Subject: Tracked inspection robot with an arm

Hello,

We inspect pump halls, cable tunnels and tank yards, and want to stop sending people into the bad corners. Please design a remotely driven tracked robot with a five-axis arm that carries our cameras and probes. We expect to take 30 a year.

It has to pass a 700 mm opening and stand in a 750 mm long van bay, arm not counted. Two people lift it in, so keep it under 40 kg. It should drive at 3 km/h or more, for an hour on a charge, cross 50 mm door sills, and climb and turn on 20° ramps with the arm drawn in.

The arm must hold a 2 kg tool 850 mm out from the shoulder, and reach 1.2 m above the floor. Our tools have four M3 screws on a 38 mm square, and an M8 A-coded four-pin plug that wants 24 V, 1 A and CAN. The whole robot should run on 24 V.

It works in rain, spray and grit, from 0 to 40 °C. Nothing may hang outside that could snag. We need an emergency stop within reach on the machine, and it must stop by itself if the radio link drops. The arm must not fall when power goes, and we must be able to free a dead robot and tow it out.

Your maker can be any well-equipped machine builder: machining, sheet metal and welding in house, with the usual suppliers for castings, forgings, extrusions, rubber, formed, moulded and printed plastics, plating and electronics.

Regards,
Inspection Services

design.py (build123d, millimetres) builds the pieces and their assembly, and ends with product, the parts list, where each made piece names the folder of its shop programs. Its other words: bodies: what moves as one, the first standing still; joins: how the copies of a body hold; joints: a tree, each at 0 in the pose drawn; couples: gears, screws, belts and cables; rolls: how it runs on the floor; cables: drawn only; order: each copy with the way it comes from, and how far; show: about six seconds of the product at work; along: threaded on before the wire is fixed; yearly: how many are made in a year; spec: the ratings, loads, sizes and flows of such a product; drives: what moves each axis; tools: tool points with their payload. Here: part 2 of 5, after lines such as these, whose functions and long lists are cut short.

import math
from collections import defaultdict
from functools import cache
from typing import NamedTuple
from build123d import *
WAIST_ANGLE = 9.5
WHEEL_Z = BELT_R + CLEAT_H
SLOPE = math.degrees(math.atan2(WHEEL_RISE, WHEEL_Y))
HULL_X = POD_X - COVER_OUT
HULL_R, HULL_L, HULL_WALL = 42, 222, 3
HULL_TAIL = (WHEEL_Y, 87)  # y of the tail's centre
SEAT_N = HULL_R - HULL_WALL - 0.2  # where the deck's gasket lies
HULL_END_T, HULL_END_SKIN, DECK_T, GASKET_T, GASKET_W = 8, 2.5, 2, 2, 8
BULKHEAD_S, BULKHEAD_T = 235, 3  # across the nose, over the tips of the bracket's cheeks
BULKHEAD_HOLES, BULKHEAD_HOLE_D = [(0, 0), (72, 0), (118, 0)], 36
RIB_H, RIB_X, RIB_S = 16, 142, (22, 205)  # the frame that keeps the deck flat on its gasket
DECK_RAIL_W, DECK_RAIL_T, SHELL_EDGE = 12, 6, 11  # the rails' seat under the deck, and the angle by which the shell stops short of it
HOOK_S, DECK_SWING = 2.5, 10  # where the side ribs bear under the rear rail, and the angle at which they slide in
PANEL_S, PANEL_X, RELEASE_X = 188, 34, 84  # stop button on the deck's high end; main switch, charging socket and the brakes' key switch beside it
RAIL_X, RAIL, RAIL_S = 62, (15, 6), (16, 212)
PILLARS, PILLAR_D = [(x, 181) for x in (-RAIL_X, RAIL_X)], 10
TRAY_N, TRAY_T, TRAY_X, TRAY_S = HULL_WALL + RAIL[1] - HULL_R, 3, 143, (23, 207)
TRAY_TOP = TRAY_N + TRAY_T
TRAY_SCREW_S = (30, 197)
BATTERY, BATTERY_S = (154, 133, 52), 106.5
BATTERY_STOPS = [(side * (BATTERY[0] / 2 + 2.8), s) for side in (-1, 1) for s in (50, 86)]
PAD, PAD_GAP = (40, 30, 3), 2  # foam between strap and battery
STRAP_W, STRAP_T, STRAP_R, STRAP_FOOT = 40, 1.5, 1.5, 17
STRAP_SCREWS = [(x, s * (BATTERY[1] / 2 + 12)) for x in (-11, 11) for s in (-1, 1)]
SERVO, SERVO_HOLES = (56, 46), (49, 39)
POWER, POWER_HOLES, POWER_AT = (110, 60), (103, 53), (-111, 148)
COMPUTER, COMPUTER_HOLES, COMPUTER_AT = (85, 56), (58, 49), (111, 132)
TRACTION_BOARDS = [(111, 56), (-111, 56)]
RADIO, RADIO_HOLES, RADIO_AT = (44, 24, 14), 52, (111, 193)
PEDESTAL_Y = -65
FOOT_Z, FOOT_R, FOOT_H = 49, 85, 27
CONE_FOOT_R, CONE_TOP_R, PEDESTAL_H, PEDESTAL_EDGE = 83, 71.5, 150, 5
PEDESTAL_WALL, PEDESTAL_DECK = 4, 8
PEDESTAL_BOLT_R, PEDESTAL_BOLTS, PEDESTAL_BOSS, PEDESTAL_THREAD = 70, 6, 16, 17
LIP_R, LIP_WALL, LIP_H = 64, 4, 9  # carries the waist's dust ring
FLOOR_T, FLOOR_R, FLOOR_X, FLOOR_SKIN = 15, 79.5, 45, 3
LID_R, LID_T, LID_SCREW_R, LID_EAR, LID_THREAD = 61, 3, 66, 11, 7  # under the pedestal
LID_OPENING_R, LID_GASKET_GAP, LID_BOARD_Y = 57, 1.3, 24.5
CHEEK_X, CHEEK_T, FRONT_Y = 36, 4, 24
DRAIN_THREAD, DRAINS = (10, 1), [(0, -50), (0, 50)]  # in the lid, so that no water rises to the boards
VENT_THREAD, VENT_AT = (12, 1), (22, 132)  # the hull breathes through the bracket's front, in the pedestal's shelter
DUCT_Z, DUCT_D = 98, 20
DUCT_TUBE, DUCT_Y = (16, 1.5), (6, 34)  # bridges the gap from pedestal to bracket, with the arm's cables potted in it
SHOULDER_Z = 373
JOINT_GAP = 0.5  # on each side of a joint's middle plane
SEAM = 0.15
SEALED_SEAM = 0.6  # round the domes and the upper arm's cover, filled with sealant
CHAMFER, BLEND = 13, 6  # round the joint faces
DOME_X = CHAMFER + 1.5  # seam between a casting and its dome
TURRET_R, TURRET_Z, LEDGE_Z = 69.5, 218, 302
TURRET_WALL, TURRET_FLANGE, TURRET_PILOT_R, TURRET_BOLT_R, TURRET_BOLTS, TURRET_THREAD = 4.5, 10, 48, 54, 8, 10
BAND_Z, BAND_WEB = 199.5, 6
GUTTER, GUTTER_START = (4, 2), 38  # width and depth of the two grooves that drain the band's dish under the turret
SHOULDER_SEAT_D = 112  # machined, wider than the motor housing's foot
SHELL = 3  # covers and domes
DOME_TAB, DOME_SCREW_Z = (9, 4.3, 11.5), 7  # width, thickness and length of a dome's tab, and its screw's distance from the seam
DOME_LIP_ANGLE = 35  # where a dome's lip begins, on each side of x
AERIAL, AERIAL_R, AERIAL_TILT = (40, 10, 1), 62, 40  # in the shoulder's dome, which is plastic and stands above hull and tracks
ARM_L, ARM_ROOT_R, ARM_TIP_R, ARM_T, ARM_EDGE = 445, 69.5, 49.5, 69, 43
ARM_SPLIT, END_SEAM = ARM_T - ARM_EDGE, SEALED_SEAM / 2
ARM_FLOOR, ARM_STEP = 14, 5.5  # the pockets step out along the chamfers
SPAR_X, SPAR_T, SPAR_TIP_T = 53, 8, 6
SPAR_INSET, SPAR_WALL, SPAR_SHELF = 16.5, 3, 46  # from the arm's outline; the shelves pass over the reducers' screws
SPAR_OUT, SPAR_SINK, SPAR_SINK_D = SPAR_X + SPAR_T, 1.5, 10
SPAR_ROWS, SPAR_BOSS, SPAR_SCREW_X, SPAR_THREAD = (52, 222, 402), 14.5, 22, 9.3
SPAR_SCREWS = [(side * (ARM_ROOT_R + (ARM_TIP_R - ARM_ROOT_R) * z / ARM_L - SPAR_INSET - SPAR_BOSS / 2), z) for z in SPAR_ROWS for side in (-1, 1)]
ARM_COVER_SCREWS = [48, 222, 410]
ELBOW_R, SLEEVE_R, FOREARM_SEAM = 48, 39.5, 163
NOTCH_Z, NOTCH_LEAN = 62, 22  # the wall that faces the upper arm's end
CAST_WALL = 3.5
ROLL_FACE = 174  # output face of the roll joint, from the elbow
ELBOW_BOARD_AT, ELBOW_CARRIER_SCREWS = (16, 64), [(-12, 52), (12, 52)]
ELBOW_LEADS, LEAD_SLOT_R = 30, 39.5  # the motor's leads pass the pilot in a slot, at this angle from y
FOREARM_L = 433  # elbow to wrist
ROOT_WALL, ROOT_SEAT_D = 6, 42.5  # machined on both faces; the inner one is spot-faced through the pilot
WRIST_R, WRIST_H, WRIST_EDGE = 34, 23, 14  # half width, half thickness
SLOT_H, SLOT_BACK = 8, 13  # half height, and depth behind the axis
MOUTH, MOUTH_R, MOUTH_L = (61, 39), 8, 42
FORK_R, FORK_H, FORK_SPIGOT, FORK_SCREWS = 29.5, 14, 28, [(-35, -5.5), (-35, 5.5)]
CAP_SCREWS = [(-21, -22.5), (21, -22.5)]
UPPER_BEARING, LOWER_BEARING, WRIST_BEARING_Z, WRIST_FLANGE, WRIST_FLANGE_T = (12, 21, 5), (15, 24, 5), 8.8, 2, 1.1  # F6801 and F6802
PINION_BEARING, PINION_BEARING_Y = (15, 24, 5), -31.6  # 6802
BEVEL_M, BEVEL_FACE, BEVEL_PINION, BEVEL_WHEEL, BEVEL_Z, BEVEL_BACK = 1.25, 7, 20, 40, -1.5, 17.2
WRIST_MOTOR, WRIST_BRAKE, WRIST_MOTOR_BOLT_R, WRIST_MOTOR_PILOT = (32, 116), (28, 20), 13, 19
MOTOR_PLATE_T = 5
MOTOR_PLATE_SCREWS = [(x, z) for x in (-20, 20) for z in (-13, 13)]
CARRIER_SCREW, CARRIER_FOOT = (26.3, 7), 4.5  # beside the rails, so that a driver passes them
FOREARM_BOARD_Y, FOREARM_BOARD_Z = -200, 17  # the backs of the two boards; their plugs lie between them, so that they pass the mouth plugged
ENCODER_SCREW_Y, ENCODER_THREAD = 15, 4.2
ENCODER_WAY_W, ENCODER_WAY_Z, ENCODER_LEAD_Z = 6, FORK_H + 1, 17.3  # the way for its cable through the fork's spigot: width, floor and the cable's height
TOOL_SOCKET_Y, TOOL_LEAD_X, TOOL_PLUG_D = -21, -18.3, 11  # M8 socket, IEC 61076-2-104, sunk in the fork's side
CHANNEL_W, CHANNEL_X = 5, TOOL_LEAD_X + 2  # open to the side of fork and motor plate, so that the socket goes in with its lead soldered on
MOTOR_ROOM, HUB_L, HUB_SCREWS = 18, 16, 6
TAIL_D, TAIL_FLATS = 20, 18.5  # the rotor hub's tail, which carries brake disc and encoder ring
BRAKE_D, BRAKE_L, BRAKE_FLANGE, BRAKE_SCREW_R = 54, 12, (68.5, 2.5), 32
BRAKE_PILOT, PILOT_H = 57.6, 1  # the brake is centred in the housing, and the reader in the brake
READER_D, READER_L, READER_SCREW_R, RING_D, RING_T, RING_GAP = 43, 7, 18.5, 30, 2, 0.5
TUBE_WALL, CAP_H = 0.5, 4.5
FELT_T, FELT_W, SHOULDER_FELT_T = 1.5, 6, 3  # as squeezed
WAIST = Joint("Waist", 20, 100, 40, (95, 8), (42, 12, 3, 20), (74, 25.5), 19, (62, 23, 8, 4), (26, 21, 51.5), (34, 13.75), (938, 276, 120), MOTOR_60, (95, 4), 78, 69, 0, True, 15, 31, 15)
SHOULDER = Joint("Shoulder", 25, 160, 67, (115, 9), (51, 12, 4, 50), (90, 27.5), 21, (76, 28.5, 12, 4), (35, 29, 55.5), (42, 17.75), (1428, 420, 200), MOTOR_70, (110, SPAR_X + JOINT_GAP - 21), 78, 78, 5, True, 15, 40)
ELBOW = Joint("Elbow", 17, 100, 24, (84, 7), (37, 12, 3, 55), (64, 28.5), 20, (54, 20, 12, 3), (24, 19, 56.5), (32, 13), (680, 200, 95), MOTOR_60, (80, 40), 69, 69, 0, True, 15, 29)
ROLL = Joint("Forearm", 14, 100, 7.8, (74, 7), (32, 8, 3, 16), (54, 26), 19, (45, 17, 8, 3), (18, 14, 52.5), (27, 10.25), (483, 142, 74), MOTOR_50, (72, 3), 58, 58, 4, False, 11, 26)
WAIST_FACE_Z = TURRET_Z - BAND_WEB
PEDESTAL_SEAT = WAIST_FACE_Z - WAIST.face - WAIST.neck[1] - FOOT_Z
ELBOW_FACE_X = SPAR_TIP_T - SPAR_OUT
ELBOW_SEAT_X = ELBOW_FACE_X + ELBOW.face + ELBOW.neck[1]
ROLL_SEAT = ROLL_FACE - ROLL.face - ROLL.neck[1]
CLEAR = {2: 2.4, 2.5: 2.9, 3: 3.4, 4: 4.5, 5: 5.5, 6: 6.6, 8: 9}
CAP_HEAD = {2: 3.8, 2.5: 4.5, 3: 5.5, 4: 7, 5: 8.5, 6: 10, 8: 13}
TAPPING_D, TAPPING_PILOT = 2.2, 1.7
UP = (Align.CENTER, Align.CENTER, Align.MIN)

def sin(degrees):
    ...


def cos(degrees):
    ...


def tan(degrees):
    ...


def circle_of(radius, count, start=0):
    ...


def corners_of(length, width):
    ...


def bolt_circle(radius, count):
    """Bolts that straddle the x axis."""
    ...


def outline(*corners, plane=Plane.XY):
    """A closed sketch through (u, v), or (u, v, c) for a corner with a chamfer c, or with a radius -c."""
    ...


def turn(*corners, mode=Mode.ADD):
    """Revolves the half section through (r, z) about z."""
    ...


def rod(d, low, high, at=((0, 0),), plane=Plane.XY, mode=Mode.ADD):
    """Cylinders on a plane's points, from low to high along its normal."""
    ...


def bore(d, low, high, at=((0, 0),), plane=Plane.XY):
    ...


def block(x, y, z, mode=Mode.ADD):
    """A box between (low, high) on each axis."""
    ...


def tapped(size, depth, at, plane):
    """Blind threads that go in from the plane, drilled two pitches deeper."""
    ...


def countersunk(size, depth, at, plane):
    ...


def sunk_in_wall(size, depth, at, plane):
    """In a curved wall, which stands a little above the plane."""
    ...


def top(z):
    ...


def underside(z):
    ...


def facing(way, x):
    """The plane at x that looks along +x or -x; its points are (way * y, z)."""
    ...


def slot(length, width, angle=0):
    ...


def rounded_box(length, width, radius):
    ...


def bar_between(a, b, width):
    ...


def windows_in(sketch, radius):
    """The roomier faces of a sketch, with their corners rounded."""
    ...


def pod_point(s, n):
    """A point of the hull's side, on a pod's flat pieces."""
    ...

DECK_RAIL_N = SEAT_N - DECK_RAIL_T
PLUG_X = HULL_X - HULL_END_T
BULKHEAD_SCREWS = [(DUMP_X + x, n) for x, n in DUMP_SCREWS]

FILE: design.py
def make_bulkhead():
    """With the nose it makes a closed beam from end to end, on which the arm's bracket hangs. Its points are (x, n)."""
    half = math.sqrt(SEAT_N ** 2 - (BULKHEAD_S + BULKHEAD_T - HULL_L) ** 2)
    with BuildPart() as bulkhead:
        Box(2 * PLUG_X, 2 * half, BULKHEAD_T, align=UP)
        bore(BULKHEAD_HOLE_D, 0, BULKHEAD_T, BULKHEAD_HOLES)
        bore(3, 0, BULKHEAD_T, BULKHEAD_SCREWS)
    return bulkhead.part


def make_floor_rail():
    with BuildPart() as rail:
        block((-RAIL[0] / 2, RAIL[0] / 2), RAIL_S, (0, RAIL[1]))
        bore(CLEAR[5], 0, RAIL[1], [(0, PILLARS[0][1])])
        bore(4, 0, RAIL[1], [(0, s) for s in TRAY_SCREW_S])
    return rail.part


def make_deck():
    with BuildPart() as deck:
        extrude(Pos(0, HULL_L / 2) * rounded_box(2 * HULL_X - 0.6, HULL_L - 0.8, 1), DECK_T)
        bore(22.3, 0, DECK_T, [(0, PANEL_S)])  # IEC 60947-5-1, 22 mm
        bore(16.2, 0, DECK_T, [(x, PANEL_S) for x in (-PANEL_X, PANEL_X, RELEASE_X)])  # for M16
    return deck.part


def make_cross_rib():
    with BuildPart() as rib:
        Box(2 * (RIB_X - DECK_T), RIB_H, DECK_T, align=UP)
    return rib.part


def make_side_rib():
    """Its rear end hooks under the deck rail, and draws the deck onto its gasket. Its points are (s, n)."""
    high, throat = HULL_R - DECK_T, DECK_RAIL_W + 2
    with BuildPart() as rib:
        extrude(outline((HOOK_S - 3, high - RIB_H, 2), (RIB_S[1], high - RIB_H), (RIB_S[1], high), (throat, high), (throat, DECK_RAIL_N - 2.5, -1),
                        (HOOK_S, DECK_RAIL_N), (HOOK_S - 1.5, DECK_RAIL_N), (HOOK_S - 3, DECK_RAIL_N - 1)), DECK_T, dir=(0, 0, 1))
    return rib.part


def make_deck_gasket():
    with BuildPart() as gasket:
        extrude(Pos(0, HULL_L / 2) * rounded_box(2 * HULL_X - 0.6, HULL_L - 1, 1), GASKET_T)
        extrude(Pos(0, HULL_L / 2) * rounded_box(2 * (HULL_X - GASKET_W), HULL_L - 2 * GASKET_W, 3), GASKET_T, mode=Mode.SUBTRACT)
    return gasket.part


def make_deck_pillar():
    length = HULL_R - DECK_T - TRAY_TOP
    with BuildPart() as pillar:
        turn((0, 0), (PILLAR_D / 2, 0, 0.5), (PILLAR_D / 2, length), (0, length))
        tapped(5, 14, [(0, 0)], underside(0))
    return pillar.part


def holes_round(centre, pattern):
    """A board's four holes on the tray, where its length runs along s."""
    return [(centre[0] + x, centre[1] + s) for s, x in corners_of(*pattern)]


TRAY_BOARDS = [*[(centre, SERVO_HOLES) for centre in TRACTION_BOARDS], (POWER_AT, POWER_HOLES), (COMPUTER_AT, COMPUTER_HOLES)]
TRAY_STANDOFFS = [point for centre, pattern in TRAY_BOARDS for point in holes_round(centre, pattern)] + BATTERY_STOPS
RADIO_SCREWS = [(RADIO_AT[0] + side * RADIO_HOLES / 2, RADIO_AT[1]) for side in (-1, 1)]
TRAY_SCREWS = [(x, s) for x in (-RAIL_X, RAIL_X) for s in TRAY_SCREW_S]
TRAY_STRAP_SCREWS = [(x, BATTERY_S + s) for x, s in STRAP_SCREWS]


def make_tray():
    (near, far), notch = TRAY_S, BATTERY_S + BATTERY[1] / 2 + STRAP_FOOT + 2
    with BuildPart() as tray:
        extrude(outline((-TRAY_X, near, -3), (TRAY_X, near, -3), (TRAY_X, far, -3), (48, far, -3), (48, notch, -3), (-48, notch, -3), (-48, far, -3), (-TRAY_X, far, -3)), TRAY_T, dir=(0, 0, 1))
        extrude(Pos(0, BATTERY_S) * rounded_box(104, 116, 8), TRAY_T, mode=Mode.SUBTRACT)
        for centre, (along, across) in TRAY_BOARDS:
            extrude(Pos(centre) * rounded_box(across - 8, along - 8, 8), TRAY_T, mode=Mode.SUBTRACT)
        bore(CLEAR[5], 0, TRAY_T, PILLARS)
        bore(CLEAR[4], 0, TRAY_T, TRAY_SCREWS)
        bore(3, 0, TRAY_T, TRAY_STRAP_SCREWS)
        bore(2.5, 0, TRAY_T, TRAY_STANDOFFS + RADIO_SCREWS)
    return tray.part


STRAP_LEG, STRAP_H = BATTERY[1] / 2 + PAD_GAP, BATTERY[2] + PAD_GAP  # inside


def make_battery_strap():
    inner, outer, toe, high = -STRAP_R, -STRAP_R - STRAP_T, BATTERY[1] / 2 + STRAP_FOOT, STRAP_H
    half = [(STRAP_LEG, high, inner), (STRAP_LEG, 0, outer), (toe, 0), (toe, STRAP_T), (STRAP_LEG + STRAP_T, STRAP_T, inner), (STRAP_LEG + STRAP_T, high + STRAP_T, outer)]
    with BuildPart() as strap:
        extrude(outline(*half, *[(-s, *rest) for s, *rest in reversed(half)], plane=Plane.YZ), STRAP_W / 2, both=True)
        bore(CLEAR[3], 0, STRAP_T, STRAP_SCREWS)
    return strap.part


def make_battery_pad():
    with BuildPart() as pad:
        extrude(rounded_box(*PAD[:2], 2), PAD[2])
    return pad.part


# ---- The bracket that carries the pedestal: a welded box under the belly

def belly_y(z):
    return HULL_TAIL[0] - (HULL_R + (z - HULL_TAIL[1]) * cos(SLOPE)) / sin(SLOPE)


def world_point(s, n):
    y, z = pod_point(s, n)
    return y, z + WHEEL_Z


FLOOR_TOP = FOOT_Z + FLOOR_T
FLOOR_END = belly_y(FLOOR_TOP) - 0.3
NOSE = world_point(HULL_L, 0)
FRONT_TOP = NOSE[1] - math.sqrt(HULL_R ** 2 - (NOSE[0] - FRONT_Y - CHEEK_T) ** 2) - 0.2
PEDESTAL_SCREWS = circle_of(PEDESTAL_BOLT_R, PEDESTAL_BOLTS)
FOOT_SCREW_SINK, FOOT_SCREW_SEAT = 14.5, 4.6  # diameter and depth of the button heads' seats
BOARD_HOLES = corners_of(*SERVO_HOLES)
LID_SCREWS = bolt_circle(LID_SCREW_R, PEDESTAL_BOLTS)
LID_STANDOFFS = [(x, side * LID_BOARD_Y + y) for side in (-1, 1) for x, y in BOARD_HOLES]
LID_PLAY = 0.2


def lid_outline(gap=0):
    """A disc with an ear for each screw."""
    with BuildSketch() as sketch:
        Circle(LID_R + gap)
        add([bar_between(Vector(point) / 2, point, LID_EAR + 2 * gap) for point in LID_SCREWS])
    return sketch.sketch


def floor_pocket():
    start, end = FRONT_Y + CHEEK_T + 8 - PEDESTAL_Y, FLOOR_END - PEDESTAL_Y - 6
    return Pos(0, (start + end) / 2) * rounded_box(2 * CHEEK_X - 2, end - start, 9)


def make_bracket_floor():
    """About the waist axis. It is finished before welding: only its tail is welded, clear of the pedestal's bosses. The lid's ears bear on it, and the lid's gasket lies in a step beyond them."""
    rebate, pocket = lid_outline(LID_PLAY), floor_pocket()
    with BuildPart() as floor:
        with BuildSketch() as plan:
            Circle(FLOOR_R - 0.05)
            Rectangle(2 * FLOOR_X, FLOOR_END - PEDESTAL_Y, align=(Align.CENTER, Align.MIN))
            fillet(plan.vertices().filter_by_position(Axis.Y, 1, FLOOR_R), 6.5)
        extrude(amount=FLOOR_T)
        extrude(top(FLOOR_SKIN) * pocket, FLOOR_T, mode=Mode.SUBTRACT)
        extrude(rebate, LID_T, dir=(0, 0, 1), mode=Mode.SUBTRACT)
        bore(2 * (LID_R + LID_PLAY), 0, LID_T + LID_GASKET_GAP)
        bore(2 * LID_OPENING_R, 0, FLOOR_T)
        tapped(3, LID_THREAD, LID_SCREWS, underside(LID_T))
        bore(CLEAR[8], 0, FLOOR_T, PEDESTAL_SCREWS)
        bore(FOOT_SCREW_SINK, 0, FOOT_SCREW_SEAT, PEDESTAL_SCREWS)
    return floor.part


def make_foot_lid():
    """Carries the servo boards of waist and shoulder, and opens the way to the turret's screws."""
    plan = lid_outline()
    with BuildPart() as lid:
        extrude(plan, LID_T, dir=(0, 0, 1))
        countersunk(3, LID_T, LID_SCREWS, underside(0))
        bore(2.5, 0, LID_T, LID_STANDOFFS)
        bore(DRAIN_THREAD[0], 0, LID_T, DRAINS)
    return lid.part


def make_lid_gasket():
    with BuildPart() as gasket:
        rod(2 * LID_R, 0, GASKET_T)
        bore(2 * LID_OPENING_R, 0, GASKET_T)
    return gasket.part


def bracket_cheek():
    """x and y are the product's y and z. The weld runs round its heel, and on across the floor's end."""
    heel = belly_y(FLOOR_TOP + 0.7)
    with BuildPart() as cheek:
        with BuildSketch():
            Polygon((FRONT_Y + CHEEK_T, FLOOR_TOP), (heel, FLOOR_TOP), (heel, HULL_TAIL[1]), (FRONT_Y + CHEEK_T, NOSE[1]), align=None)
            add(bar_between(HULL_TAIL, NOSE, 2 * HULL_R + 0.3), mode=Mode.SUBTRACT)
        extrude(amount=CHEEK_T)
    return cheek.part


def make_left_cheek():
    return bracket_cheek()


def make_right_cheek():
    return bracket_cheek()


def make_duct_tube():
    d, wall = DUCT_TUBE
    with BuildPart() as tube:
        rod(d, *DUCT_Y)
        bore(d - 2 * wall, *DUCT_Y)
    return tube.part


def make_bracket_front():
    with BuildPart() as front:
        block((-CHEEK_X - CHEEK_T, CHEEK_X + CHEEK_T), (FLOOR_TOP, FRONT_TOP), (0, CHEEK_T))
        bore(DUCT_D, 0, CHEEK_T, [(0, DUCT_Z)])
        bore(VENT_THREAD[0], 0, CHEEK_T, [VENT_AT])
    return front.part


# ======== Pedestal and waist band, about the waist axis

TURRET_SCREWS = bolt_circle(TURRET_BOLT_R, TURRET_BOLTS)
KEY_HOLES = circle_of(TURRET_BOLT_R, TURRET_BOLTS, 180 / TURRET_BOLTS + WAIST_ANGLE)  # in the pedestal's deck: the turret's screws go in through them


def cone_r(z):
    return CONE_FOOT_R + (CONE_TOP_R - CONE_FOOT_R) * (z - FOOT_H) / (PEDESTAL_H - FOOT_H)


def pedestal_casting(stock=0.0):
    """The cone with its deck and bolt bosses; stock lies on the faces that are machined, and comes with draft."""
    under, draft = PEDESTAL_SEAT - PEDESTAL_DECK, stock / 4
    with BuildPart() as casting:
        turn((FLOOR_R - stock, 0), (FOOT_R + draft / 2, 0, -PEDESTAL_EDGE + 1), (FOOT_R - draft / 2, FOOT_H - 3, -5), (CONE_FOOT_R, FOOT_H), (CONE_TOP_R, PEDESTAL_H, -PEDESTAL_EDGE),
             (LIP_R + stock + draft, PEDESTAL_H), (LIP_R + stock, PEDESTAL_H + LIP_H + stock), (LIP_R - LIP_WALL - stock + draft / 2, PEDESTAL_H + LIP_H + stock), (LIP_R - LIP_WALL - stock - draft / 2, PEDESTAL_SEAT + stock, -3),
             (WAIST.pilot / 2 - stock, PEDESTAL_SEAT + stock), (WAIST.pilot / 2 - stock - draft, under), (cone_r(under) - PEDESTAL_WALL, under, -4), (cone_r(FOOT_H) - PEDESTAL_WALL - 2, FOOT_H + 20),
             (FLOOR_R - 2.4, FLOOR_T), (FLOOR_R - stock - draft / 2, FLOOR_T))
        half = PEDESTAL_BOSS / 2
        boss = outline((PEDESTAL_BOLT_R - half, -half + 1, -6), (FLOOR_R + 1.5, -half - 1), (FLOOR_R + 1.5, half + 1), (PEDESTAL_BOLT_R - half, half - 1, -6), plane=top(FLOOR_T))
        crown = outline((PEDESTAL_BOLT_R - half + 4, -4, -3.5), (PEDESTAL_BOLT_R + 1.5, -4.5), (PEDESTAL_BOLT_R + 1.5, 4.5), (PEDESTAL_BOLT_R - half + 4, 4, -3.5), plane=top(under + 1))
        rib = loft([boss, crown], mode=Mode.PRIVATE)
        with PolarLocations(0, PEDESTAL_BOLTS):
            add(rib)
        fillet([e for e in casting.edges(Select.NEW) if abs((e @ 0).Z - (e @ 1).Z) > 15], 3)
        if stock:
            pad = extrude(boss, stock, dir=(0, 0, -1), mode=Mode.PRIVATE)
            with PolarLocations(0, PEDESTAL_BOLTS):
                add(pad)
    return casting.part


def make_pedestal():
    with BuildPart() as pedestal:
        add(pedestal_casting())
        block((-FLOOR_X - 3, FLOOR_X + 3), (0, FOOT_R), (0, FLOOR_T), Mode.SUBTRACT)
        tapped(8, PEDESTAL_THREAD, PEDESTAL_SCREWS, underside(FLOOR_T))
        bore(WAIST.bolts[2], PEDESTAL_SEAT - PEDESTAL_DECK, PEDESTAL_SEAT, bolt_circle(*WAIST.bolts[:2]))
        bore(10, PEDESTAL_SEAT - PEDESTAL_DECK - 1, PEDESTAL_SEAT + 3, KEY_HOLES)
        bore(DUCT_D, -FOOT_R, -PEDESTAL_BOLT_R, [(0, DUCT_Z - FOOT_Z)], Plane.XZ)
    return pedestal.part


def output_screws(joint):
    return bolt_circle(*joint.output[1:3])


def gutters():
    with BuildSketch() as sketch:
        add([bar_between((side * GUTTER_START, 0), (side * (TURRET_R + GUTTER[0]), 0), GUTTER[0]) for side in (-1, 1)])
    return sketch.sketch


def make_waist_band():
    """z = 0 lies on the waist reducer's output."""
    grooves = gutters()
    skirt, low, pilot, cap = LIP_R + FELT_T, BAND_Z - WAIST_FACE_Z, TURRET_PILOT_R - 0.03, WAIST.cap / 2
    with BuildPart() as band:
        turn((cap, 0, 0.5), (skirt, 0), (skirt, low, 0.5), (TURRET_R, low, 2.5), (TURRET_R, BAND_WEB, 1.5), (pilot, BAND_WEB), (pilot, BAND_WEB + 2.5, 0.5), (pilot - 3, BAND_WEB + 2.5), (pilot - 3, BAND_WEB - 1), (cap, BAND_WEB - 1, 0.5))
        bore(CLEAR[4], 0, BAND_WEB, output_screws(WAIST))
        bore(CLEAR[5], 0, BAND_WEB, TURRET_SCREWS)
        extrude(top(BAND_WEB - GUTTER[1]) * grooves, BAND_WEB, dir=(0, 0, 1), mode=Mode.SUBTRACT)
    return band.part


# ======== Turret, about the middle of the shoulder joint

TURRET_FOOT, LEDGE = TURRET_Z - SHOULDER_Z, LEDGE_Z - SHOULDER_Z


def capsule(radius, length, end_r=None):
    """A half ball on a cylinder or cone that runs from z = 0 to length."""
    ball = -math.copysign(radius, length)
    with BuildPart() as body:
        with BuildSketch(Plane.XZ):
            with BuildLine():
                ThreePointArc((0, ball), (radius * cos(45), ball * sin(45)), (radius, 0))
                Polyline((radius, 0), (end_r or radius, length), (0, length), (0, ball))
            make_face()
        revolve(axis=Axis.Z)
    return body.part


def joint_boss(radius, length, end_r=None):
    """A link's joint face with the 45 degree chamfer round it; at x = CHAMFER it has this radius."""
    def rim(x):
        grow, ball = x - CHAMFER, -math.copysign(1, length)
        r, e = radius + grow, (end_r or radius) + grow
        return Wire([Edge.make_three_point_arc((x, r, 0), (x, 0, ball * r), (x, -r, 0)), *Wire.make_polygon([(x, -r, 0), (x, -e, length), (x, e, length), (x, r, 0)], close=False).edges()])
    return Solid.make_loft([rim(JOINT_GAP), rim(3 * CHAMFER)], ruled=True)


def on_skin(edge, radius):
    """Whether an edge lies on the capsule whose radius at z is radius(z)."""
    return all(abs(math.hypot(p.X, p.Y) - radius(p.Z)) < 0.02 for p in (edge @ 0.1, edge @ 0.5, edge @ 0.9))


@cache
def turret_skin():
    with BuildPart() as step:
        extrude(outline((-2 * TURRET_R, LEDGE), (-CHAMFER, LEDGE, -12), (2 * CHAMFER, LEDGE + 3 * CHAMFER), (2 * CHAMFER, 2 * TURRET_R), (-2 * TURRET_R, 2 * TURRET_R), plane=Plane.XZ), 2 * TURRET_R, both=True)
        add(joint_boss(TURRET_R - 1, TURRET_FOOT), mode=Mode.SUBTRACT)
        fillet([e for e in step.edges() if all(abs(p.Z - p.X - LEDGE - CHAMFER) < 0.01 and JOINT_GAP - 0.01 < p.X and abs(p.Y) < 90 for p in (e @ 0, e @ 1)) and (e @ 0.5).X < 2 * CHAMFER - 1], 8)
    with BuildPart() as skin:
        add(capsule(TURRET_R, TURRET_FOOT))
        add(step.part, mode=Mode.SUBTRACT)
        fillet([e for e in skin.edges() if on_skin(e, lambda z: math.sqrt(TURRET_R ** 2 - max(z, 0) ** 2)) and LEDGE - 1 < e.bounding_box().min.Z and e.bounding_box().max.X < CHAMFER + 1], BLEND - 1)
    return skin.part


def turret_room():
    with BuildPart() as room:
        rod(2 * (TURRET_R - TURRET_WALL), TURRET_FOOT + TURRET_FLANGE, 0)
        fillet(room.edges().sort_by(Axis.Z)[0], 3)
        under = LEDGE - TURRET_WALL - 0.5
        extrude(outline((-TURRET_R, under), (-CHAMFER + 3, under, -10), (DOME_X, under + DOME_X + CHAMFER - 3, -10), (DOME_X, 1), (-TURRET_R, 1), plane=Plane.XZ), TURRET_R, both=True, mode=Mode.SUBTRACT)
        fillet([e for e in room.edges() if on_skin(e, lambda z: TURRET_R - TURRET_WALL) and under - 1 < e.bounding_box().min.Z < -1], 3)
    return room.part


def dome_screw_seat(radius, z, angle):
    return Plane(((radius - 0.3) * cos(angle), (radius - 0.3) * sin(angle), z), x_dir=(0, 0, 1), z_dir=(cos(angle), sin(angle), 0))


SHOULDER_DOME_SCREW = dome_screw_seat(TURRET_R, -DOME_SCREW_Z, 0)


def make_turret():
    with BuildPart() as turret:
        add(turret_skin())
        block((DOME_X, TURRET_R), (-TURRET_R, TURRET_R), (0, TURRET_R), Mode.SUBTRACT)
        add(turret_room(), mode=Mode.SUBTRACT)
        bore(2 * TURRET_PILOT_R, TURRET_FOOT, TURRET_FOOT + TURRET_FLANGE)
        bore(5, TURRET_FOOT, TURRET_FOOT + TURRET_FLANGE, TURRET_SCREWS)
        bore(SHOULDER_SEAT_D, -1, JOINT_GAP, plane=Plane.YZ)
        bore(SHOULDER.pilot, 0, DOME_X + 1, plane=Plane.YZ)
        tapped(4, TURRET_THREAD, bolt_circle(*SHOULDER.bolts[:2]), facing(-1, JOINT_GAP))
        sunk_in_wall(3, TURRET_WALL + 1, [(0, 0)], SHOULDER_DOME_SCREW)
    return turret.part


def motor_dome(radius, wall, ball, screw, taper=0):
    """The quarter ball beyond the seams, on this side of z = 0. A lip locates it in its casting, and a tab is screwed to the casting's wall."""
    (width, thick, length), inside, lip_r = DOME_TAB, radius - wall, radius - wall - 0.6
    back = inside - taper * DOME_SCREW_Z - thick
    with BuildPart() as tab:
        turn((back, -length * ball, 0.5), (inside - taper * length, -length * ball, 0.8), (inside, 0), (inside, SEALED_SEAM * ball), (radius - 2, SEALED_SEAM * ball), (radius - 2.2, 4 * ball), (inside, 5 * ball), (back, ball))
        extrude(screw * rounded_box(4 * length, width, 1), wall + 2 * thick, both=True, mode=Mode.INTERSECT)
    with BuildPart() as lip:
        turn((lip_r - 1.8, -4 * ball), (lip_r, -4 * ball, 0.8), (lip_r, SEALED_SEAM * ball), (radius - 2, SEALED_SEAM * ball), (radius - 2.2, 4 * ball), (lip_r - 1.8, 3 * ball))
        block((DOME_X + 2, radius), (-radius, radius), (-5, 5), Mode.INTERSECT)
        extrude(outline((0, 0), *[(radius, side * radius * tan(DOME_LIP_ANGLE)) for side in (-1, 1)]), 5, both=True, mode=Mode.SUBTRACT)
    with BuildPart() as dome:
        Sphere(radius)
        Sphere(radius - SHELL, mode=Mode.SUBTRACT)
        block((DOME_X + SEALED_SEAM, radius), (-radius, radius), (ball * SEALED_SEAM, ball * radius), Mode.INTERSECT)
        add([lip.part, tab.part])
        bore(4, -wall - thick - 1, 1 - wall, plane=screw)  # for an M3 insert
    return dome.part


def make_dome_sealant(radius, ball):
    """Fills both seams of a motor dome to the depth of its shell."""
    with BuildPart() as bead:
        Sphere(radius)
        Sphere(radius - SHELL, mode=Mode.SUBTRACT)
        extrude(outline((DOME_X, 0), (radius, 0), (radius, ball * SEALED_SEAM), (DOME_X + SEALED_SEAM, ball * SEALED_SEAM), (DOME_X + SEALED_SEAM, ball * radius), (DOME_X, ball * radius), plane=Plane.XZ), radius, both=True, mode=Mode.INTERSECT)
    return bead.part


AERIAL_SEAT = Plane((AERIAL_R * cos(AERIAL_TILT), 0, AERIAL_R * sin(AERIAL_TILT)), x_dir=(0, 1, 0), z_dir=(-cos(AERIAL_TILT), 0, -sin(AERIAL_TILT)))


def make_shoulder_dome():
    with BuildPart() as pad:
        extrude(AERIAL_SEAT * rounded_box(AERIAL[0] + 2, AERIAL[1] + 2, 2), AERIAL_R - TURRET_R)
        Sphere(TURRET_R - SHELL / 2, mode=Mode.INTERSECT)
    with BuildPart() as dome:
        add([motor_dome(TURRET_R, TURRET_WALL, 1, SHOULDER_DOME_SCREW), pad.part])
    return dome.part


# ======== Joint modules

def rear_screws(joint):
    """What the housing's rear end carries: the brake, or else the encoder's reader."""
    return circle_of(BRAKE_SCREW_R if joint.brake else READER_SCREW_R, 3)


LEAD_NOTCH, BRAKE_THREAD = 9, 4.5


def motor_housing(joint):
    """The reducer sits in its mouth, the stator is bonded behind it; the leads leave by a notch at -x."""
    motor, (neck_d, neck), floor = joint.motor, joint.neck, -joint.body[1] - 1
    pilot, barrel, chamber = joint.pilot / 2 - 0.045, joint.barrel / 2 - 0.045, motor.d / 2 - motor.rim + 0.6
    step = [(pilot, floor - 3, 0.5), (barrel, floor - 3)] if joint.pilot > joint.barrel else []
    eye = joint.input[1] + 4
    recess, wall = (BRAKE_PILOT if joint.brake else READER_D) / 2, joint.rear_z + joint.back
    rear = [(recess, joint.rear_z), (recess, joint.rear_z + PILOT_H), (eye, joint.rear_z + PILOT_H), (eye, wall), (chamber, wall)] if joint.back else [(chamber, joint.rear_z)]
    with BuildPart() as housing:
        turn((joint.body[0] / 2, 0, 0.5), (neck_d / 2, 0, 0.3), (neck_d / 2, -neck, 0.3), (pilot, -neck), *step, (barrel, joint.rear_z, 0.5), *rear,
             (chamber, joint.stack_z), (motor.d / 2 + 0.025, joint.stack_z), (motor.d / 2 + 0.025, floor, 0.5), (joint.body[0] / 2, floor))
        bore(CLEAR[joint.bolts[2]], -neck, 0, bolt_circle(*joint.bolts[:2]))
        if joint.back:
            bore(2.5 if joint.brake else 2, joint.rear_z, joint.rear_z + joint.back, rear_screws(joint))
        else:
            tapped(2.5, BRAKE_THREAD, rear_screws(joint), underside(joint.rear_z))
        extrude(top(joint.rear_z) * Pos(-motor.d / 2 - 2, 0) * slot(20, LEAD_NOTCH), joint.back + 3.5, mode=Mode.SUBTRACT)
    return housing.part


def hub_screws(joint):
    return circle_of(joint.input[1], HUB_SCREWS)


def hub_bore(joint):
    return joint.tube + 1


def rotor_hub(joint):
    """Centred in the reducer's input shaft; the rotor is bonded on against its shoulder. A tail with two flats carries the brake's disc."""
    z, seat, spigot, hollow = joint.input_z, joint.motor.bore / 2 - 0.015, joint.shaft[1] / 2 - 0.02, hub_bore(joint) / 2
    shoulder, end = z - joint.motor.stack - 4, joint.reader_z - RING_GAP - RING_T
    with BuildPart() as hub:
        turn((hollow, z + 2), (spigot, z + 2, 0.3), (spigot, z), (seat, z, 0.3), (seat, shoulder), (seat + 1.5, shoulder), (seat + 1.5, z - HUB_L, 0.3), (hollow, z - HUB_L))
        if joint.brake:
            turn((hollow, z - HUB_L), (TAIL_D / 2 - 0.015, z - HUB_L), (TAIL_D / 2 - 0.015, end, 0.5), (hollow, end))
            for side in (-1, 1):
                block((-TAIL_D, TAIL_D), (side * TAIL_FLATS / 2, side * TAIL_D), (end, joint.rear_z - 1.5), Mode.SUBTRACT)
        bore(3.2, z - HUB_L, z, hub_screws(joint))
    return hub.part


def tube_cap(joint):
    """Sits in the output's recess: it centres the next link, and holds the cable tube."""
    r, hollow, z = joint.cap / 2 - 0.02, joint.shaft[0] / 2 + 0.5, joint.face
    with BuildPart() as cap:
        turn((hollow, z - 1), (r, z - 1, 0.3), (r, z + CAP_H, 0.5), (joint.tube / 2 + 0.025, z + CAP_H), (joint.tube / 2 + 0.025, z + 1.5, 0.3), (hollow, z + 1.5))
    return cap.part


def cable_tube(joint):
    """Lines the spinning bore, and brings the output's angle back to the encoder. The cap holds one end, the reader's bearing the other. Its mouths are brushed round."""
    with BuildPart() as tube:
        rod(joint.tube, joint.tube_z, joint.mouth_z)
        bore(joint.tube - 2 * TUBE_WALL, joint.tube_z, joint.mouth_z)
    return tube.part


def make_waist_motor_housing():
    return motor_housing(WAIST)


def make_waist_rotor_hub():
    return rotor_hub(WAIST)


def make_waist_tube_cap():
    return tube_cap(WAIST)


def make_waist_cable_tube():
    return cable_tube(WAIST)


def make_shoulder_motor_housing():
    return motor_housing(SHOULDER)


def make_shoulder_rotor_hub():
    return rotor_hub(SHOULDER)


def make_shoulder_tube_cap():
    return tube_cap(SHOULDER)


def make_shoulder_cable_tube():
    return cable_tube(SHOULDER)

def make_elbow_motor_housing():
    return motor_housing(ELBOW)


def make_elbow_rotor_hub():
    return rotor_hub(ELBOW)


def make_elbow_tube_cap():
    return tube_cap(ELBOW)


def make_elbow_cable_tube():
    return cable_tube(ELBOW)


def make_forearm_motor_housing():
    return motor_housing(ROLL)


def make_forearm_rotor_hub():
    return rotor_hub(ROLL)


def make_forearm_tube_cap():
    return tube_cap(ROLL)


def make_forearm_cable_tube():
    return cable_tube(ROLL)


# ======== Upper arm, about the middle of the shoulder joint; it lies at -x

def tapered_outline(root_r, tip_r):
    """Round about shoulder and elbow, with straight flanks between; its points are (y, z)."""
    lean = math.degrees(math.asin((root_r - tip_r) / ARM_L))
    root, tip = Vector(cos(lean), sin(lean)) * root_r, Vector(cos(lean), sin(lean)) * tip_r + Vector(0, ARM_L)
    with BuildSketch() as sketch:
        with BuildLine():
            ThreePointArc((-root.X, root.Y), (0, -root_r), root)
            Line(root, tip)
            ThreePointArc(tip, (0, ARM_L + tip_r), (-tip.X, tip.Y))
            Line((-tip.X, tip.Y), (-root.X, root.Y))
        make_face()
    return sketch.sketch


def arm_outline(inset=0):
    return tapered_outline(ARM_ROOT_R - inset, ARM_TIP_R - inset)


@cache
def arm_skin():
    with BuildPart() as skin:
        extrude(facing(-1, -JOINT_GAP) * arm_outline(), ARM_T - JOINT_GAP, dir=(-1, 0, 0))
        fillet(skin.faces().sort_by(Axis.X)[0].edges(), ARM_EDGE)
        chamfer(skin.faces().sort_by(Axis.X)[-1].edges(), CHAMFER)
        fillet([e for e in skin.edges() if all(abs((e @ t).X + JOINT_GAP + CHAMFER) < 0.01 for t in (0, 1))], BLEND)
    return skin.part


@cache
def arm_room():
    with BuildPart() as room:
        extrude(facing(-1, -ARM_FLOOR) * arm_outline(SHELL), ARM_T - SHELL - ARM_FLOOR, dir=(-1, 0, 0))
        fillet(room.faces().sort_by(Axis.X)[0].edges(), ARM_EDGE - SHELL)
    return room.part


def arm_shell(x, z):
    """The part of the upper arm's shell between these x and z; both necks pass with room for a dust ring."""
    with BuildPart() as shell:
        add(arm_skin())
        add(arm_room(), mode=Mode.SUBTRACT)
        block(x, (-ARM_L, ARM_L), z, Mode.INTERSECT)
        bore(SHOULDER.neck[0] + 2 * SHOULDER_FELT_T, -ARM_FLOOR - 1, 0, plane=Plane.YZ)
        bore(ELBOW.neck[0] + 2 * FELT_T, -ARM_FLOOR - 1, 0, [(0, ARM_L)], Plane.YZ)  # the groove between the chamfers ends on the neck
    return shell.part


def about_joints(shoulder_r, elbow_r):
    return [Circle(shoulder_r), Pos(0, ARM_L) * Circle(elbow_r)]


def between_rows():
    return Pos(0, (SPAR_ROWS[0] + SPAR_ROWS[-1]) / 2) * Rectangle(2 * ARM_ROOT_R, SPAR_ROWS[-1] - SPAR_ROWS[0])


def arm_pockets(wider=0):
    ribs = [Pos(0, SPAR_ROWS[1]) * Rectangle(2 * ARM_ROOT_R, 6)] + [bar_between((y, z), (math.copysign(ARM_ROOT_R, y), z), SPAR_BOSS + 1) for y, z in SPAR_SCREWS]
    return windows_in((arm_outline(CHAMFER + 2 - wider) & between_rows()) - ribs - about_joints(SHOULDER.neck[0] / 2 + 8, ELBOW.neck[0] / 2 + 6), 5.5)


def make_arm_body():
    pockets, steps = arm_pockets(), arm_pockets(ARM_STEP)
    with BuildPart() as body:
        add(arm_shell((-ARM_SPLIT, 0), (END_SEAM, ARM_L - END_SEAM)))
        extrude(facing(-1, -JOINT_GAP - SHELL) * pockets, ARM_FLOOR, dir=(-1, 0, 0), mode=Mode.SUBTRACT)
        extrude(facing(-1, -JOINT_GAP - SHELL - ARM_STEP) * steps, ARM_FLOOR, dir=(-1, 0, 0), mode=Mode.SUBTRACT)
        tapped(5, SPAR_THREAD, SPAR_SCREWS, facing(-1, -ARM_FLOOR))
    return body.part


def make_arm_cover():
    with BuildPart() as cover:
        add(arm_shell((-ARM_T, -ARM_SPLIT - SEALED_SEAM), (END_SEAM, ARM_L - END_SEAM)))
        countersunk(3, SHELL, [(0, z) for z in ARM_COVER_SCREWS], facing(-1, -ARM_T))
    return cover.part


def arm_dome(centre, radius, way, screw):
    """An end of the upper arm. Two tabs locate it in the body; its tongue is clamped between spar and cover."""
    under = SHELL - ARM_T
    with BuildPart() as dome:
        add(arm_shell((-ARM_T, 0), (centre + way * END_SEAM, centre + way * 2 * radius)))
        block((under + 0.1, under + 2), (-5, 5), (centre + way * END_SEAM, screw))
        block((under - 1, under + 2), (-5, 5), (centre + way * END_SEAM, centre + way * 4))
        rod(10, under + 0.1, -SPAR_OUT, [(0, screw)], Plane.YZ)
        rod(8, under, under + 1, [(0, screw)], Plane.YZ)
        bore(CLEAR[3], under, -SPAR_OUT, [(0, screw)], Plane.YZ)
        inside = radius - SHELL - 0.6
        for side in (-1, 1):
            block((1 - ARM_SPLIT, -ARM_FLOOR - 2.5), (side * (inside - 2), side * inside), (centre + way * 4, centre - way * 6))
            block((1 - ARM_SPLIT, -ARM_FLOOR - 2.5), (side * (inside - 2), side * (inside + 1.5)), (centre + way * 4, centre + way * END_SEAM))
    return dome.part


def make_arm_root_dome():
    return arm_dome(0, ARM_ROOT_R, -1, ARM_COVER_SCREWS[0])


def make_arm_tip_dome():
    return arm_dome(ARM_L, ARM_TIP_R, 1, ARM_COVER_SCREWS[-1])


def make_arm_sealant():
    """Round both ends, and along both edges of the cover."""
    seams = [arm_shell((-ARM_T, 0), (z - END_SEAM, z + END_SEAM)) for z in (0, ARM_L)] + [arm_shell((-ARM_SPLIT - SEALED_SEAM, -ARM_SPLIT), (END_SEAM, ARM_L - END_SEAM))]
    with BuildPart() as bead:
        add(seams)
    return bead.part


SPAR_COLLARS = (SHOULDER.flange[0] / 2 + 1, ELBOW.flange[0] / 2 + 1)  # radii that clear the reducers' flanges
SPAR_SHELVES = (SHOULDER.body[0] / 2 + 0.5, ELBOW.body[0] / 2 + 0.5)  # and their bodies
SPAR_COLLAR_Z, SPAR_SHELF_Z = (34, ARM_L - 31), ARM_L - 14  # where their horns end
SPAR_RELIEF, SPAR_BAYS = 28, [(near + 18, far - 16) for near, far in zip(SPAR_ROWS, SPAR_ROWS[1:])]  # the walls are lower between the screws
SPAR_STEP = (6, SPAR_X - 1)  # the inside steps in by so much at this x, behind the chamfer


def spar_channel(inset=0):
    bosses = [bar_between((y, z), (math.copysign(ARM_ROOT_R, y), z), SPAR_BOSS) for y, z in SPAR_SCREWS]
    bosses += [Pos(0, ARM_COVER_SCREWS[1]) * Rectangle(2 * ARM_ROOT_R, 8)] * bool(inset)
    return windows_in((arm_outline(SPAR_INSET + SPAR_WALL + inset) & between_rows()) - bosses - about_joints(*[r + SPAR_WALL for r in SPAR_COLLARS]), 8.5)


def make_arm_spar():
    """A deep channel that joins the outputs of shoulder and elbow, and wraps round both reducers. The body braces its open side."""
    outer, wide, channel, floor = facing(-1, -SPAR_OUT), (-ARM_ROOT_R, ARM_ROOT_R), spar_channel(), spar_channel(SPAR_STEP[0])
    with BuildPart() as spar:
        extrude(outer * arm_outline(SPAR_INSET), SPAR_OUT - ARM_FLOOR, dir=(1, 0, 0))
        chamfer(spar.faces().sort_by(Axis.X)[0].edges(), SPAR_T)
        for z, seat, shelf, collar in zip((0, ARM_L), (-SPAR_X, ELBOW_FACE_X), SPAR_SHELVES, SPAR_COLLARS):
            bore(2 * shelf, seat, 0, [(0, z)], Plane.YZ)
            bore(2 * collar, -SPAR_SHELF, 0, [(0, z)], Plane.YZ)
        block((-SPAR_SHELF, 0), wide, (-ARM_ROOT_R, SPAR_COLLAR_Z[0]), Mode.SUBTRACT)
        block((-SPAR_SHELF, 0), wide, (SPAR_COLLAR_Z[1], 2 * ARM_L), Mode.SUBTRACT)
        block((ELBOW_FACE_X, 0), wide, (SPAR_SHELF_Z, 2 * ARM_L), Mode.SUBTRACT)
        for bay in SPAR_BAYS:
            block((-SPAR_RELIEF, 0), wide, bay, Mode.SUBTRACT)
        extrude(facing(-1, -SPAR_STEP[1]) * channel, SPAR_OUT, dir=(1, 0, 0), mode=Mode.SUBTRACT)
        extrude(facing(-1, SPAR_WALL - SPAR_OUT) * floor, SPAR_OUT, dir=(1, 0, 0), mode=Mode.SUBTRACT)
        bore(SHOULDER.cap, -SPAR_T, 0, plane=outer)
        bore(SPAR_SINK_D, -SPAR_SINK, 0, output_screws(SHOULDER), outer)
        countersunk(4, SPAR_T, output_screws(SHOULDER), outer.offset(-SPAR_SINK))
        bore(ELBOW.cap, -SPAR_T, 0, [(0, ARM_L)], outer)
        countersunk(3, SPAR_T, [(y, ARM_L + z) for y, z in output_screws(ELBOW)], outer)
        bore(CAP_HEAD[5] + 1, SPAR_SCREW_X - SPAR_OUT, 0, SPAR_SCREWS, outer)
        bore(CLEAR[5], -SPAR_OUT, 0, SPAR_SCREWS, outer)
        tapped(3, 5, [(0, z) for z in ARM_COVER_SCREWS], outer)
    return spar.part


# ======== Elbow housing, about the middle of the elbow joint

SLEEVE_END = FOREARM_SEAM - JOINT_GAP
ROLL_FLANGE = 8  # the wall that the roll joint is screwed to


def sleeve_r(z):
    return ELBOW_R + (SLEEVE_R - ELBOW_R) * z / SLEEVE_END if z > 0 else math.sqrt(max(ELBOW_R ** 2 - z ** 2, 0))


ELBOW_DOME_SCREW = dome_screw_seat(sleeve_r(DOME_SCREW_Z), DOME_SCREW_Z, -50)  # on the underside, where the brake leaves room for the tab


def notch_cutter(x, z):
    """All on the -x side of x that lies behind the leaning wall through z."""
    far = 2 * ELBOW_R
    return outline((x, -far), (x, z - x * tan(NOTCH_LEAN)), (-far, z + far * tan(NOTCH_LEAN)), (-far, -far), plane=Plane.XZ)


@cache
def elbow_skin():
    with BuildPart() as notch:
        extrude(notch_cutter(2 * CHAMFER, NOTCH_Z), 2 * ELBOW_R, both=True)
        add(joint_boss(ELBOW_R - 1.2, SLEEVE_END, SLEEVE_R - 1.2), mode=Mode.SUBTRACT)
    with BuildPart() as skin:
        add(capsule(ELBOW_R, SLEEVE_END, SLEEVE_R))
        add(notch.part, mode=Mode.SUBTRACT)
        fillet([e for e in skin.edges() if on_skin(e, sleeve_r) and CHAMFER - 3 < e.bounding_box().min.X and e.bounding_box().max.X < CHAMFER + 1], BLEND - 1)
    return skin.part


def elbow_room():
    """What the core leaves: it stays clear of joint face, chamfers, bolt ring and the roll joint's wall."""
    end, ring = ROLL_SEAT - ROLL_FLANGE, ELBOW.bolts[0] + 4
    with BuildPart() as notch:
        extrude(notch_cutter(2 * CHAMFER, NOTCH_Z + CAST_WALL + 0.5), 2 * ELBOW_R, both=True)
        with Locations((ELBOW_SEAT_X - JOINT_GAP, 0, 0)):
            add(joint_boss(ELBOW_R - 1.7, SLEEVE_END, SLEEVE_R - 1.7), mode=Mode.SUBTRACT)
    with BuildPart() as room:
        turn((0, 0), (ELBOW_R - CAST_WALL, 0), (sleeve_r(end) - CAST_WALL, end, -3), (0, end))
        add(notch.part, mode=Mode.SUBTRACT)
        rod(2 * ring, -ELBOW_R, DOME_X, plane=Plane.YZ, mode=Mode.SUBTRACT)
        block((-ELBOW_R, DOME_X), (-ELBOW_R, ELBOW_R), (0, ring / 2), Mode.SUBTRACT)
    return room.part


def lead_slot():
    """Its points are (y, z)."""
    with BuildSketch() as sketch:
        with Locations(Rot(0, 0, ELBOW_LEADS) * Pos(LEAD_SLOT_R - 8, 0)):
            RectangleRounded(16, LEAD_NOTCH, 3.2)
    return sketch.sketch


def make_elbow_housing():
    way = lead_slot()
    with BuildPart() as housing:
        add(elbow_skin())
        block((DOME_X, ELBOW_R), (-ELBOW_R, ELBOW_R), (-ELBOW_R, 0), Mode.SUBTRACT)
        add(elbow_room(), mode=Mode.SUBTRACT)
        bore(ELBOW.neck[0] + 0.6, 0, ELBOW_SEAT_X, plane=Plane.YZ)
        bore(ELBOW.pilot, 0, DOME_X, plane=Plane.YZ)
        extrude(Plane.YZ * way, DOME_X, dir=(1, 0, 0), mode=Mode.SUBTRACT)
        bore(3, 0, DOME_X, bolt_circle(*ELBOW.bolts[:2]), Plane.YZ)
        countersunk(3, ELBOW_SEAT_X, ELBOW_CARRIER_SCREWS, facing(-1, JOINT_GAP))
        sunk_in_wall(3, CAST_WALL + 1, [(0, 0)], ELBOW_DOME_SCREW)
        bore(ROLL.flange[0] + 0.6, ROLL_SEAT, SLEEVE_END)
        bore(ROLL.pilot, ROLL_SEAT - ROLL_FLANGE, ROLL_SEAT)
        bore(3, ROLL_SEAT - ROLL_FLANGE, ROLL_SEAT, bolt_circle(*ROLL.bolts[:2]))
    return housing.part


def make_elbow_dome():
    return motor_dome(ELBOW_R, CAST_WALL, -1, ELBOW_DOME_SCREW, (ELBOW_R - SLEEVE_R) / SLEEVE_END)


ELBOW_BOARD_SCREWS = [(y, ELBOW_BOARD_AT[1] + z) for z, y in BOARD_HOLES]


def make_elbow_carrier():
    """Holds the elbow's servo board clear of the bolt ring."""
    x, middle = ELBOW_BOARD_AT
    with BuildPart() as carrier:
        block((x - 6, x - 3), (-SERVO_HOLES[1] / 2, SERVO_HOLES[1] / 2), (middle - SERVO_HOLES[0] / 2, middle + SERVO_HOLES[0] / 2))
        bore(2 * ELBOW.bolts[0] + 11, 0, x, plane=Plane.YZ)
        rod(5.4, x - 6, x, ELBOW_BOARD_SCREWS, Plane.YZ)
        rod(8, ELBOW_SEAT_X, x - 3, ELBOW_CARRIER_SCREWS, Plane.YZ)
        bore(TAPPING_PILOT, x - 6, x, ELBOW_BOARD_SCREWS, Plane.YZ)
        bore(4, ELBOW_SEAT_X, x, ELBOW_CARRIER_SCREWS, Plane.YZ)  # for M3 inserts
    return carrier.part


# ======== Forearm, along z from the elbow; the wrist's axis lies along y

FOREARM_START = FOREARM_SEAM + JOINT_GAP
FOREARM_END = FOREARM_L - SEAM
FORK_SCREW_X = WRIST_R + 0.5


def forearm_body(wall=0):
    """From the round seam to the wrist's rounded rectangle."""
    r, e, x, y = SLEEVE_R - wall, WRIST_EDGE - wall, WRIST_R - WRIST_EDGE, WRIST_H - WRIST_EDGE
    turns = [-13, 13, 62, 118, 167, 193, 242, 298, 347]
    root = [Edge.make_three_point_arc(*[(r * cos(a), r * sin(a), FOREARM_START) for a in (start, (start + end) / 2, end)]) for start, end in zip(turns, turns[1:])]
    tip = []
    for k, (u, v) in enumerate([(x, y), (-x, y), (-x, -y), (x, -y)]):
        first, middle, last = [Vector(u + e * cos(90 * k + a), v + e * sin(90 * k + a), FOREARM_END) for a in (0, 45, 90)]
        tip += [Edge.make_line(tip[-1] @ 1 if tip else (x + e, -y, FOREARM_END), first), Edge.make_three_point_arc(first, middle, last)]
    return Solid.make_loft([Wire(root), Wire(tip)], ruled=True)


def forearm_room(stock=0.0):
    """The hollow from the root wall to the mouth, which is straight and takes the wrist fork."""
    mouth = FOREARM_L - MOUTH_L
    with BuildPart() as room:
        add(forearm_body(CAST_WALL))
        block((-ELBOW_R, ELBOW_R), (-ELBOW_R, ELBOW_R), (ROLL_FACE + ROOT_WALL, mouth - 0.5), Mode.INTERSECT)
        fillet(room.faces().sort_by(Axis.Z)[0].edges(), 3)
        extrude(top(mouth - 1) * rounded_box(MOUTH[0] - 2 * stock, MOUTH[1] - 2 * stock, MOUTH_R), MOUTH_L + 1)
    return room.part


def make_forearm():
    with BuildPart() as forearm:
        add(forearm_body())
        add(forearm_room(), mode=Mode.SUBTRACT)
        bore(2 * ROLL.bolts[0] + 7, FOREARM_START, FOREARM_START + 2.5)  # over the reducer's screws
        bore(ROLL.body[0] + 2 * FELT_T, FOREARM_START, ROLL_FACE)
        bore(ROLL.cap, ROLL_FACE, ROLL_FACE + ROOT_WALL)
        bore(ROOT_SEAT_D, ROLL_FACE + ROOT_WALL, ROLL_FACE + 2 * ROOT_WALL)  # under the screws' heads
        bore(CLEAR[3], ROLL_FACE, ROLL_FACE + ROOT_WALL, output_screws(ROLL))
        block((-ELBOW_R, ELBOW_R), (-SLOT_H, SLOT_H), (FOREARM_L - SLOT_BACK, FOREARM_L), Mode.SUBTRACT)
        for way in (-1, 1):
            sunk_in_wall(3, 5, [(y, FOREARM_L + z) for z, y in FORK_SCREWS], facing(way, way * FORK_SCREW_X))
        bore(TOOL_PLUG_D, 0, ELBOW_R, [(0, FOREARM_L + TOOL_SOCKET_Y)], Plane.YZ)
    return forearm.part


# ======== Wrist, about its axis z; y points forward, x across

def along_forearm(y):
    """The plane at y that looks back; its points are (x, z)."""
    return Plane.XZ.offset(-y)


WHEEL_WAY = (15, BEVEL_M * BEVEL_WHEEL / 2 + 2, SLOT_H + 1.5)  # where the bevel wheel's teeth run: radii and floor
PINION_WAY = (BEVEL_M * BEVEL_PINION + 3.5, -SLOT_BACK - 3.5)  # diameter and floor
PINION_SEAT = (29, -25.5)  # for the sleeve: diameter and floor
PINION_SCREW_Z = -35.5
WRIST_TOP = WRIST_BEARING_Z + UPPER_BEARING[2]
FLANGE_SEAT, BOND = WRIST_TOP - WRIST_FLANGE_T, 0.02  # the thin rings are bonded in
TOOL_SOCKET, TOOL_BARREL = (12, 2), (10, 6)  # diameter and length of its flange, which the forearm's wall keeps in, and of its barrel, which is bonded
TOOL_SEAT_X = TOOL_SOCKET[1] + 0.1 - MOUTH[0] / 2
ENCODER_SCREWS = [(0, -ENCODER_SCREW_Y), (0, ENCODER_SCREW_Y)]


def make_wrist_fork():
    inner, outer, floor = WHEEL_WAY
    with BuildPart() as fork:
        rod(2 * FORK_R, -FORK_H, FORK_H)
        block((-FORK_R, FORK_R), (-FORK_SPIGOT, 0), (-FORK_H, FORK_H))
        extrude(along_forearm(-FORK_SPIGOT) * rounded_box(MOUTH[0] - 0.1, MOUTH[1] - 0.1, MOUTH_R), MOUTH_L - FORK_SPIGOT)
        block((-WRIST_R, WRIST_R), (-SLOT_BACK, WRIST_R), (-SLOT_H, SLOT_H), Mode.SUBTRACT)
        turn((inner, -FORK_H), (outer, -FORK_H), (outer, -floor), (inner, -floor), mode=Mode.SUBTRACT)
        bore(PINION_WAY[0], 0, MOUTH_L, [(0, BEVEL_Z)], along_forearm(PINION_WAY[1]))
        bore(PINION_SEAT[0], 0, MOUTH_L, [(0, BEVEL_Z)], along_forearm(PINION_SEAT[1]))
        for side, (_, d, _) in ((-1, LOWER_BEARING), (1, UPPER_BEARING)):
            bore(d + BOND, *sorted((0, side * FORK_H)))
            bore(d + WRIST_FLANGE + 0.5, *sorted((side * FLANGE_SEAT, side * FORK_H)))
            tapped(3, 7, [(side * y, z) for y, z in FORK_SCREWS], facing(side, side * (MOUTH[0] - 0.1) / 2))
        for plane in (top(FORK_H), Plane((0, 0, -FORK_H), x_dir=(-1, 0, 0), z_dir=(0, 0, -1))):
            tapped(2, 4.5, CAP_SCREWS, plane)
        tapped(3, 7, MOTOR_PLATE_SCREWS, along_forearm(-MOUTH_L))
        tapped(2, ENCODER_THREAD, ENCODER_SCREWS, top(FORK_H))
        block((-ENCODER_WAY_W / 2, ENCODER_WAY_W / 2), (-MOUTH_L, -FORK_SPIGOT), (ENCODER_WAY_Z, WRIST_H), Mode.SUBTRACT)  # way for the encoder's cable
        for d, x in ((TOOL_SOCKET[0] + 0.5, TOOL_SEAT_X), (TOOL_BARREL[0] + 0.1, CHANNEL_X)):
            bore(d, -WRIST_R, x, [(TOOL_SOCKET_Y, 0)], Plane.YZ)
        block((-WRIST_R, CHANNEL_X), (-MOUTH_L, TOOL_SOCKET_Y), (-CHANNEL_W / 2, CHANNEL_W / 2), Mode.SUBTRACT)
    return fork.part


def make_pinion_sleeve():
    """Holds the pinion's bearing close behind the teeth, and centres the motor plate on the fork. It lies about the cones' apex."""
    r, seat, pilot = PINION_SEAT[0] / 2 - 0.015, (PINION_BEARING[1] + BOND) / 2, WRIST_MOTOR_PILOT / 2 - 0.015
    rear, nose = -MOUTH_L, PINION_BEARING_Y + PINION_BEARING[2]
    with BuildPart() as sleeve:
        turn((seat, nose, 0.3), (r, nose, 0.5), (r, rear, 0.3), (pilot, rear), (pilot, rear - 1.8, 0.3), (6, rear - 1.8), (6, rear + 2), (seat - 1.2, rear + 2), (seat - 1.2, PINION_BEARING_Y), (seat, PINION_BEARING_Y))
        bore(4.5, 0, r + 1, [(0, PINION_SCREW_Z)], Plane.YZ)  # the way to the set screw
    return sleeve.part


CAP_LEG = (BEVEL_BACK + 0.6, MOUTH[1] / 2 - 0.25)
CAP_SCREW_Z = FORK_H + 2.5


def cheek_body(wall=0):
    with BuildPart() as body:
        rod(2 * (WRIST_R - wall), SLOT_H, WRIST_H - wall)
        fillet(body.edges().sort_by(Axis.Z)[-1], WRIST_EDGE - wall)
    return body.part


def make_wrist_cap():
    """A rounded cheek; its two legs reach back into the forearm, where they are screwed to the fork."""
    with BuildPart() as cap:
        add(cheek_body())
        add(cheek_body(SHELL), mode=Mode.SUBTRACT)
        block((-WRIST_R, WRIST_R), (-WRIST_R, SEAM), (0, WRIST_H), Mode.SUBTRACT)
        for x, y in CAP_SCREWS:
            side = math.copysign(1, x)
            block((side * 13, x + side * 2), (y, 3), CAP_LEG)
            block((side * 13, x + side * 2), (SEAM, 5), (CAP_LEG[0], WRIST_H - 1.5))
        rod(7, FORK_H, CAP_LEG[1], CAP_SCREWS)
        bore(CLEAR[2], FORK_H, WRIST_H, CAP_SCREWS)
        bore(4.2, CAP_SCREW_Z, WRIST_H, CAP_SCREWS)
    return cap.part


WRIST_MOTOR_SCREWS = [(x, BEVEL_Z + z) for x, z in bolt_circle(WRIST_MOTOR_BOLT_R, 4)]
CARRIER_SCREWS = [(side * CARRIER_SCREW[0], side * CARRIER_SCREW[1]) for side in (-1, 1)]


def make_motor_plate():
    """Its points are the wrist's (x, z); z = 0 lies on the fork."""
    with BuildPart() as plate:
        extrude(rounded_box(MOUTH[0] - 1, MOUTH[1] - 1, MOUTH_R), MOTOR_PLATE_T)
        extrude(Pos(0, MOUTH[1] / 2) * slot(9, 6.5, 90), MOTOR_PLATE_T, mode=Mode.SUBTRACT)
        bore(WRIST_MOTOR_PILOT, 0, MOTOR_PLATE_T, [(0, BEVEL_Z)])
        countersunk(3, MOTOR_PLATE_T, [(x, -z) for x, z in WRIST_MOTOR_SCREWS], underside(0))
        bore(CLEAR[3], 0, MOTOR_PLATE_T, MOTOR_PLATE_SCREWS)
        bore(3, 0, MOTOR_PLATE_T, CARRIER_SCREWS)
        block((-WRIST_R, CHANNEL_X), (-CHANNEL_W / 2, CHANNEL_W / 2), (0, MOTOR_PLATE_T), Mode.SUBTRACT)
    return plate.part


FOREARM_BOARD_SCREWS = [(x, FOREARM_BOARD_Y + y) for y, x in BOARD_HOLES]
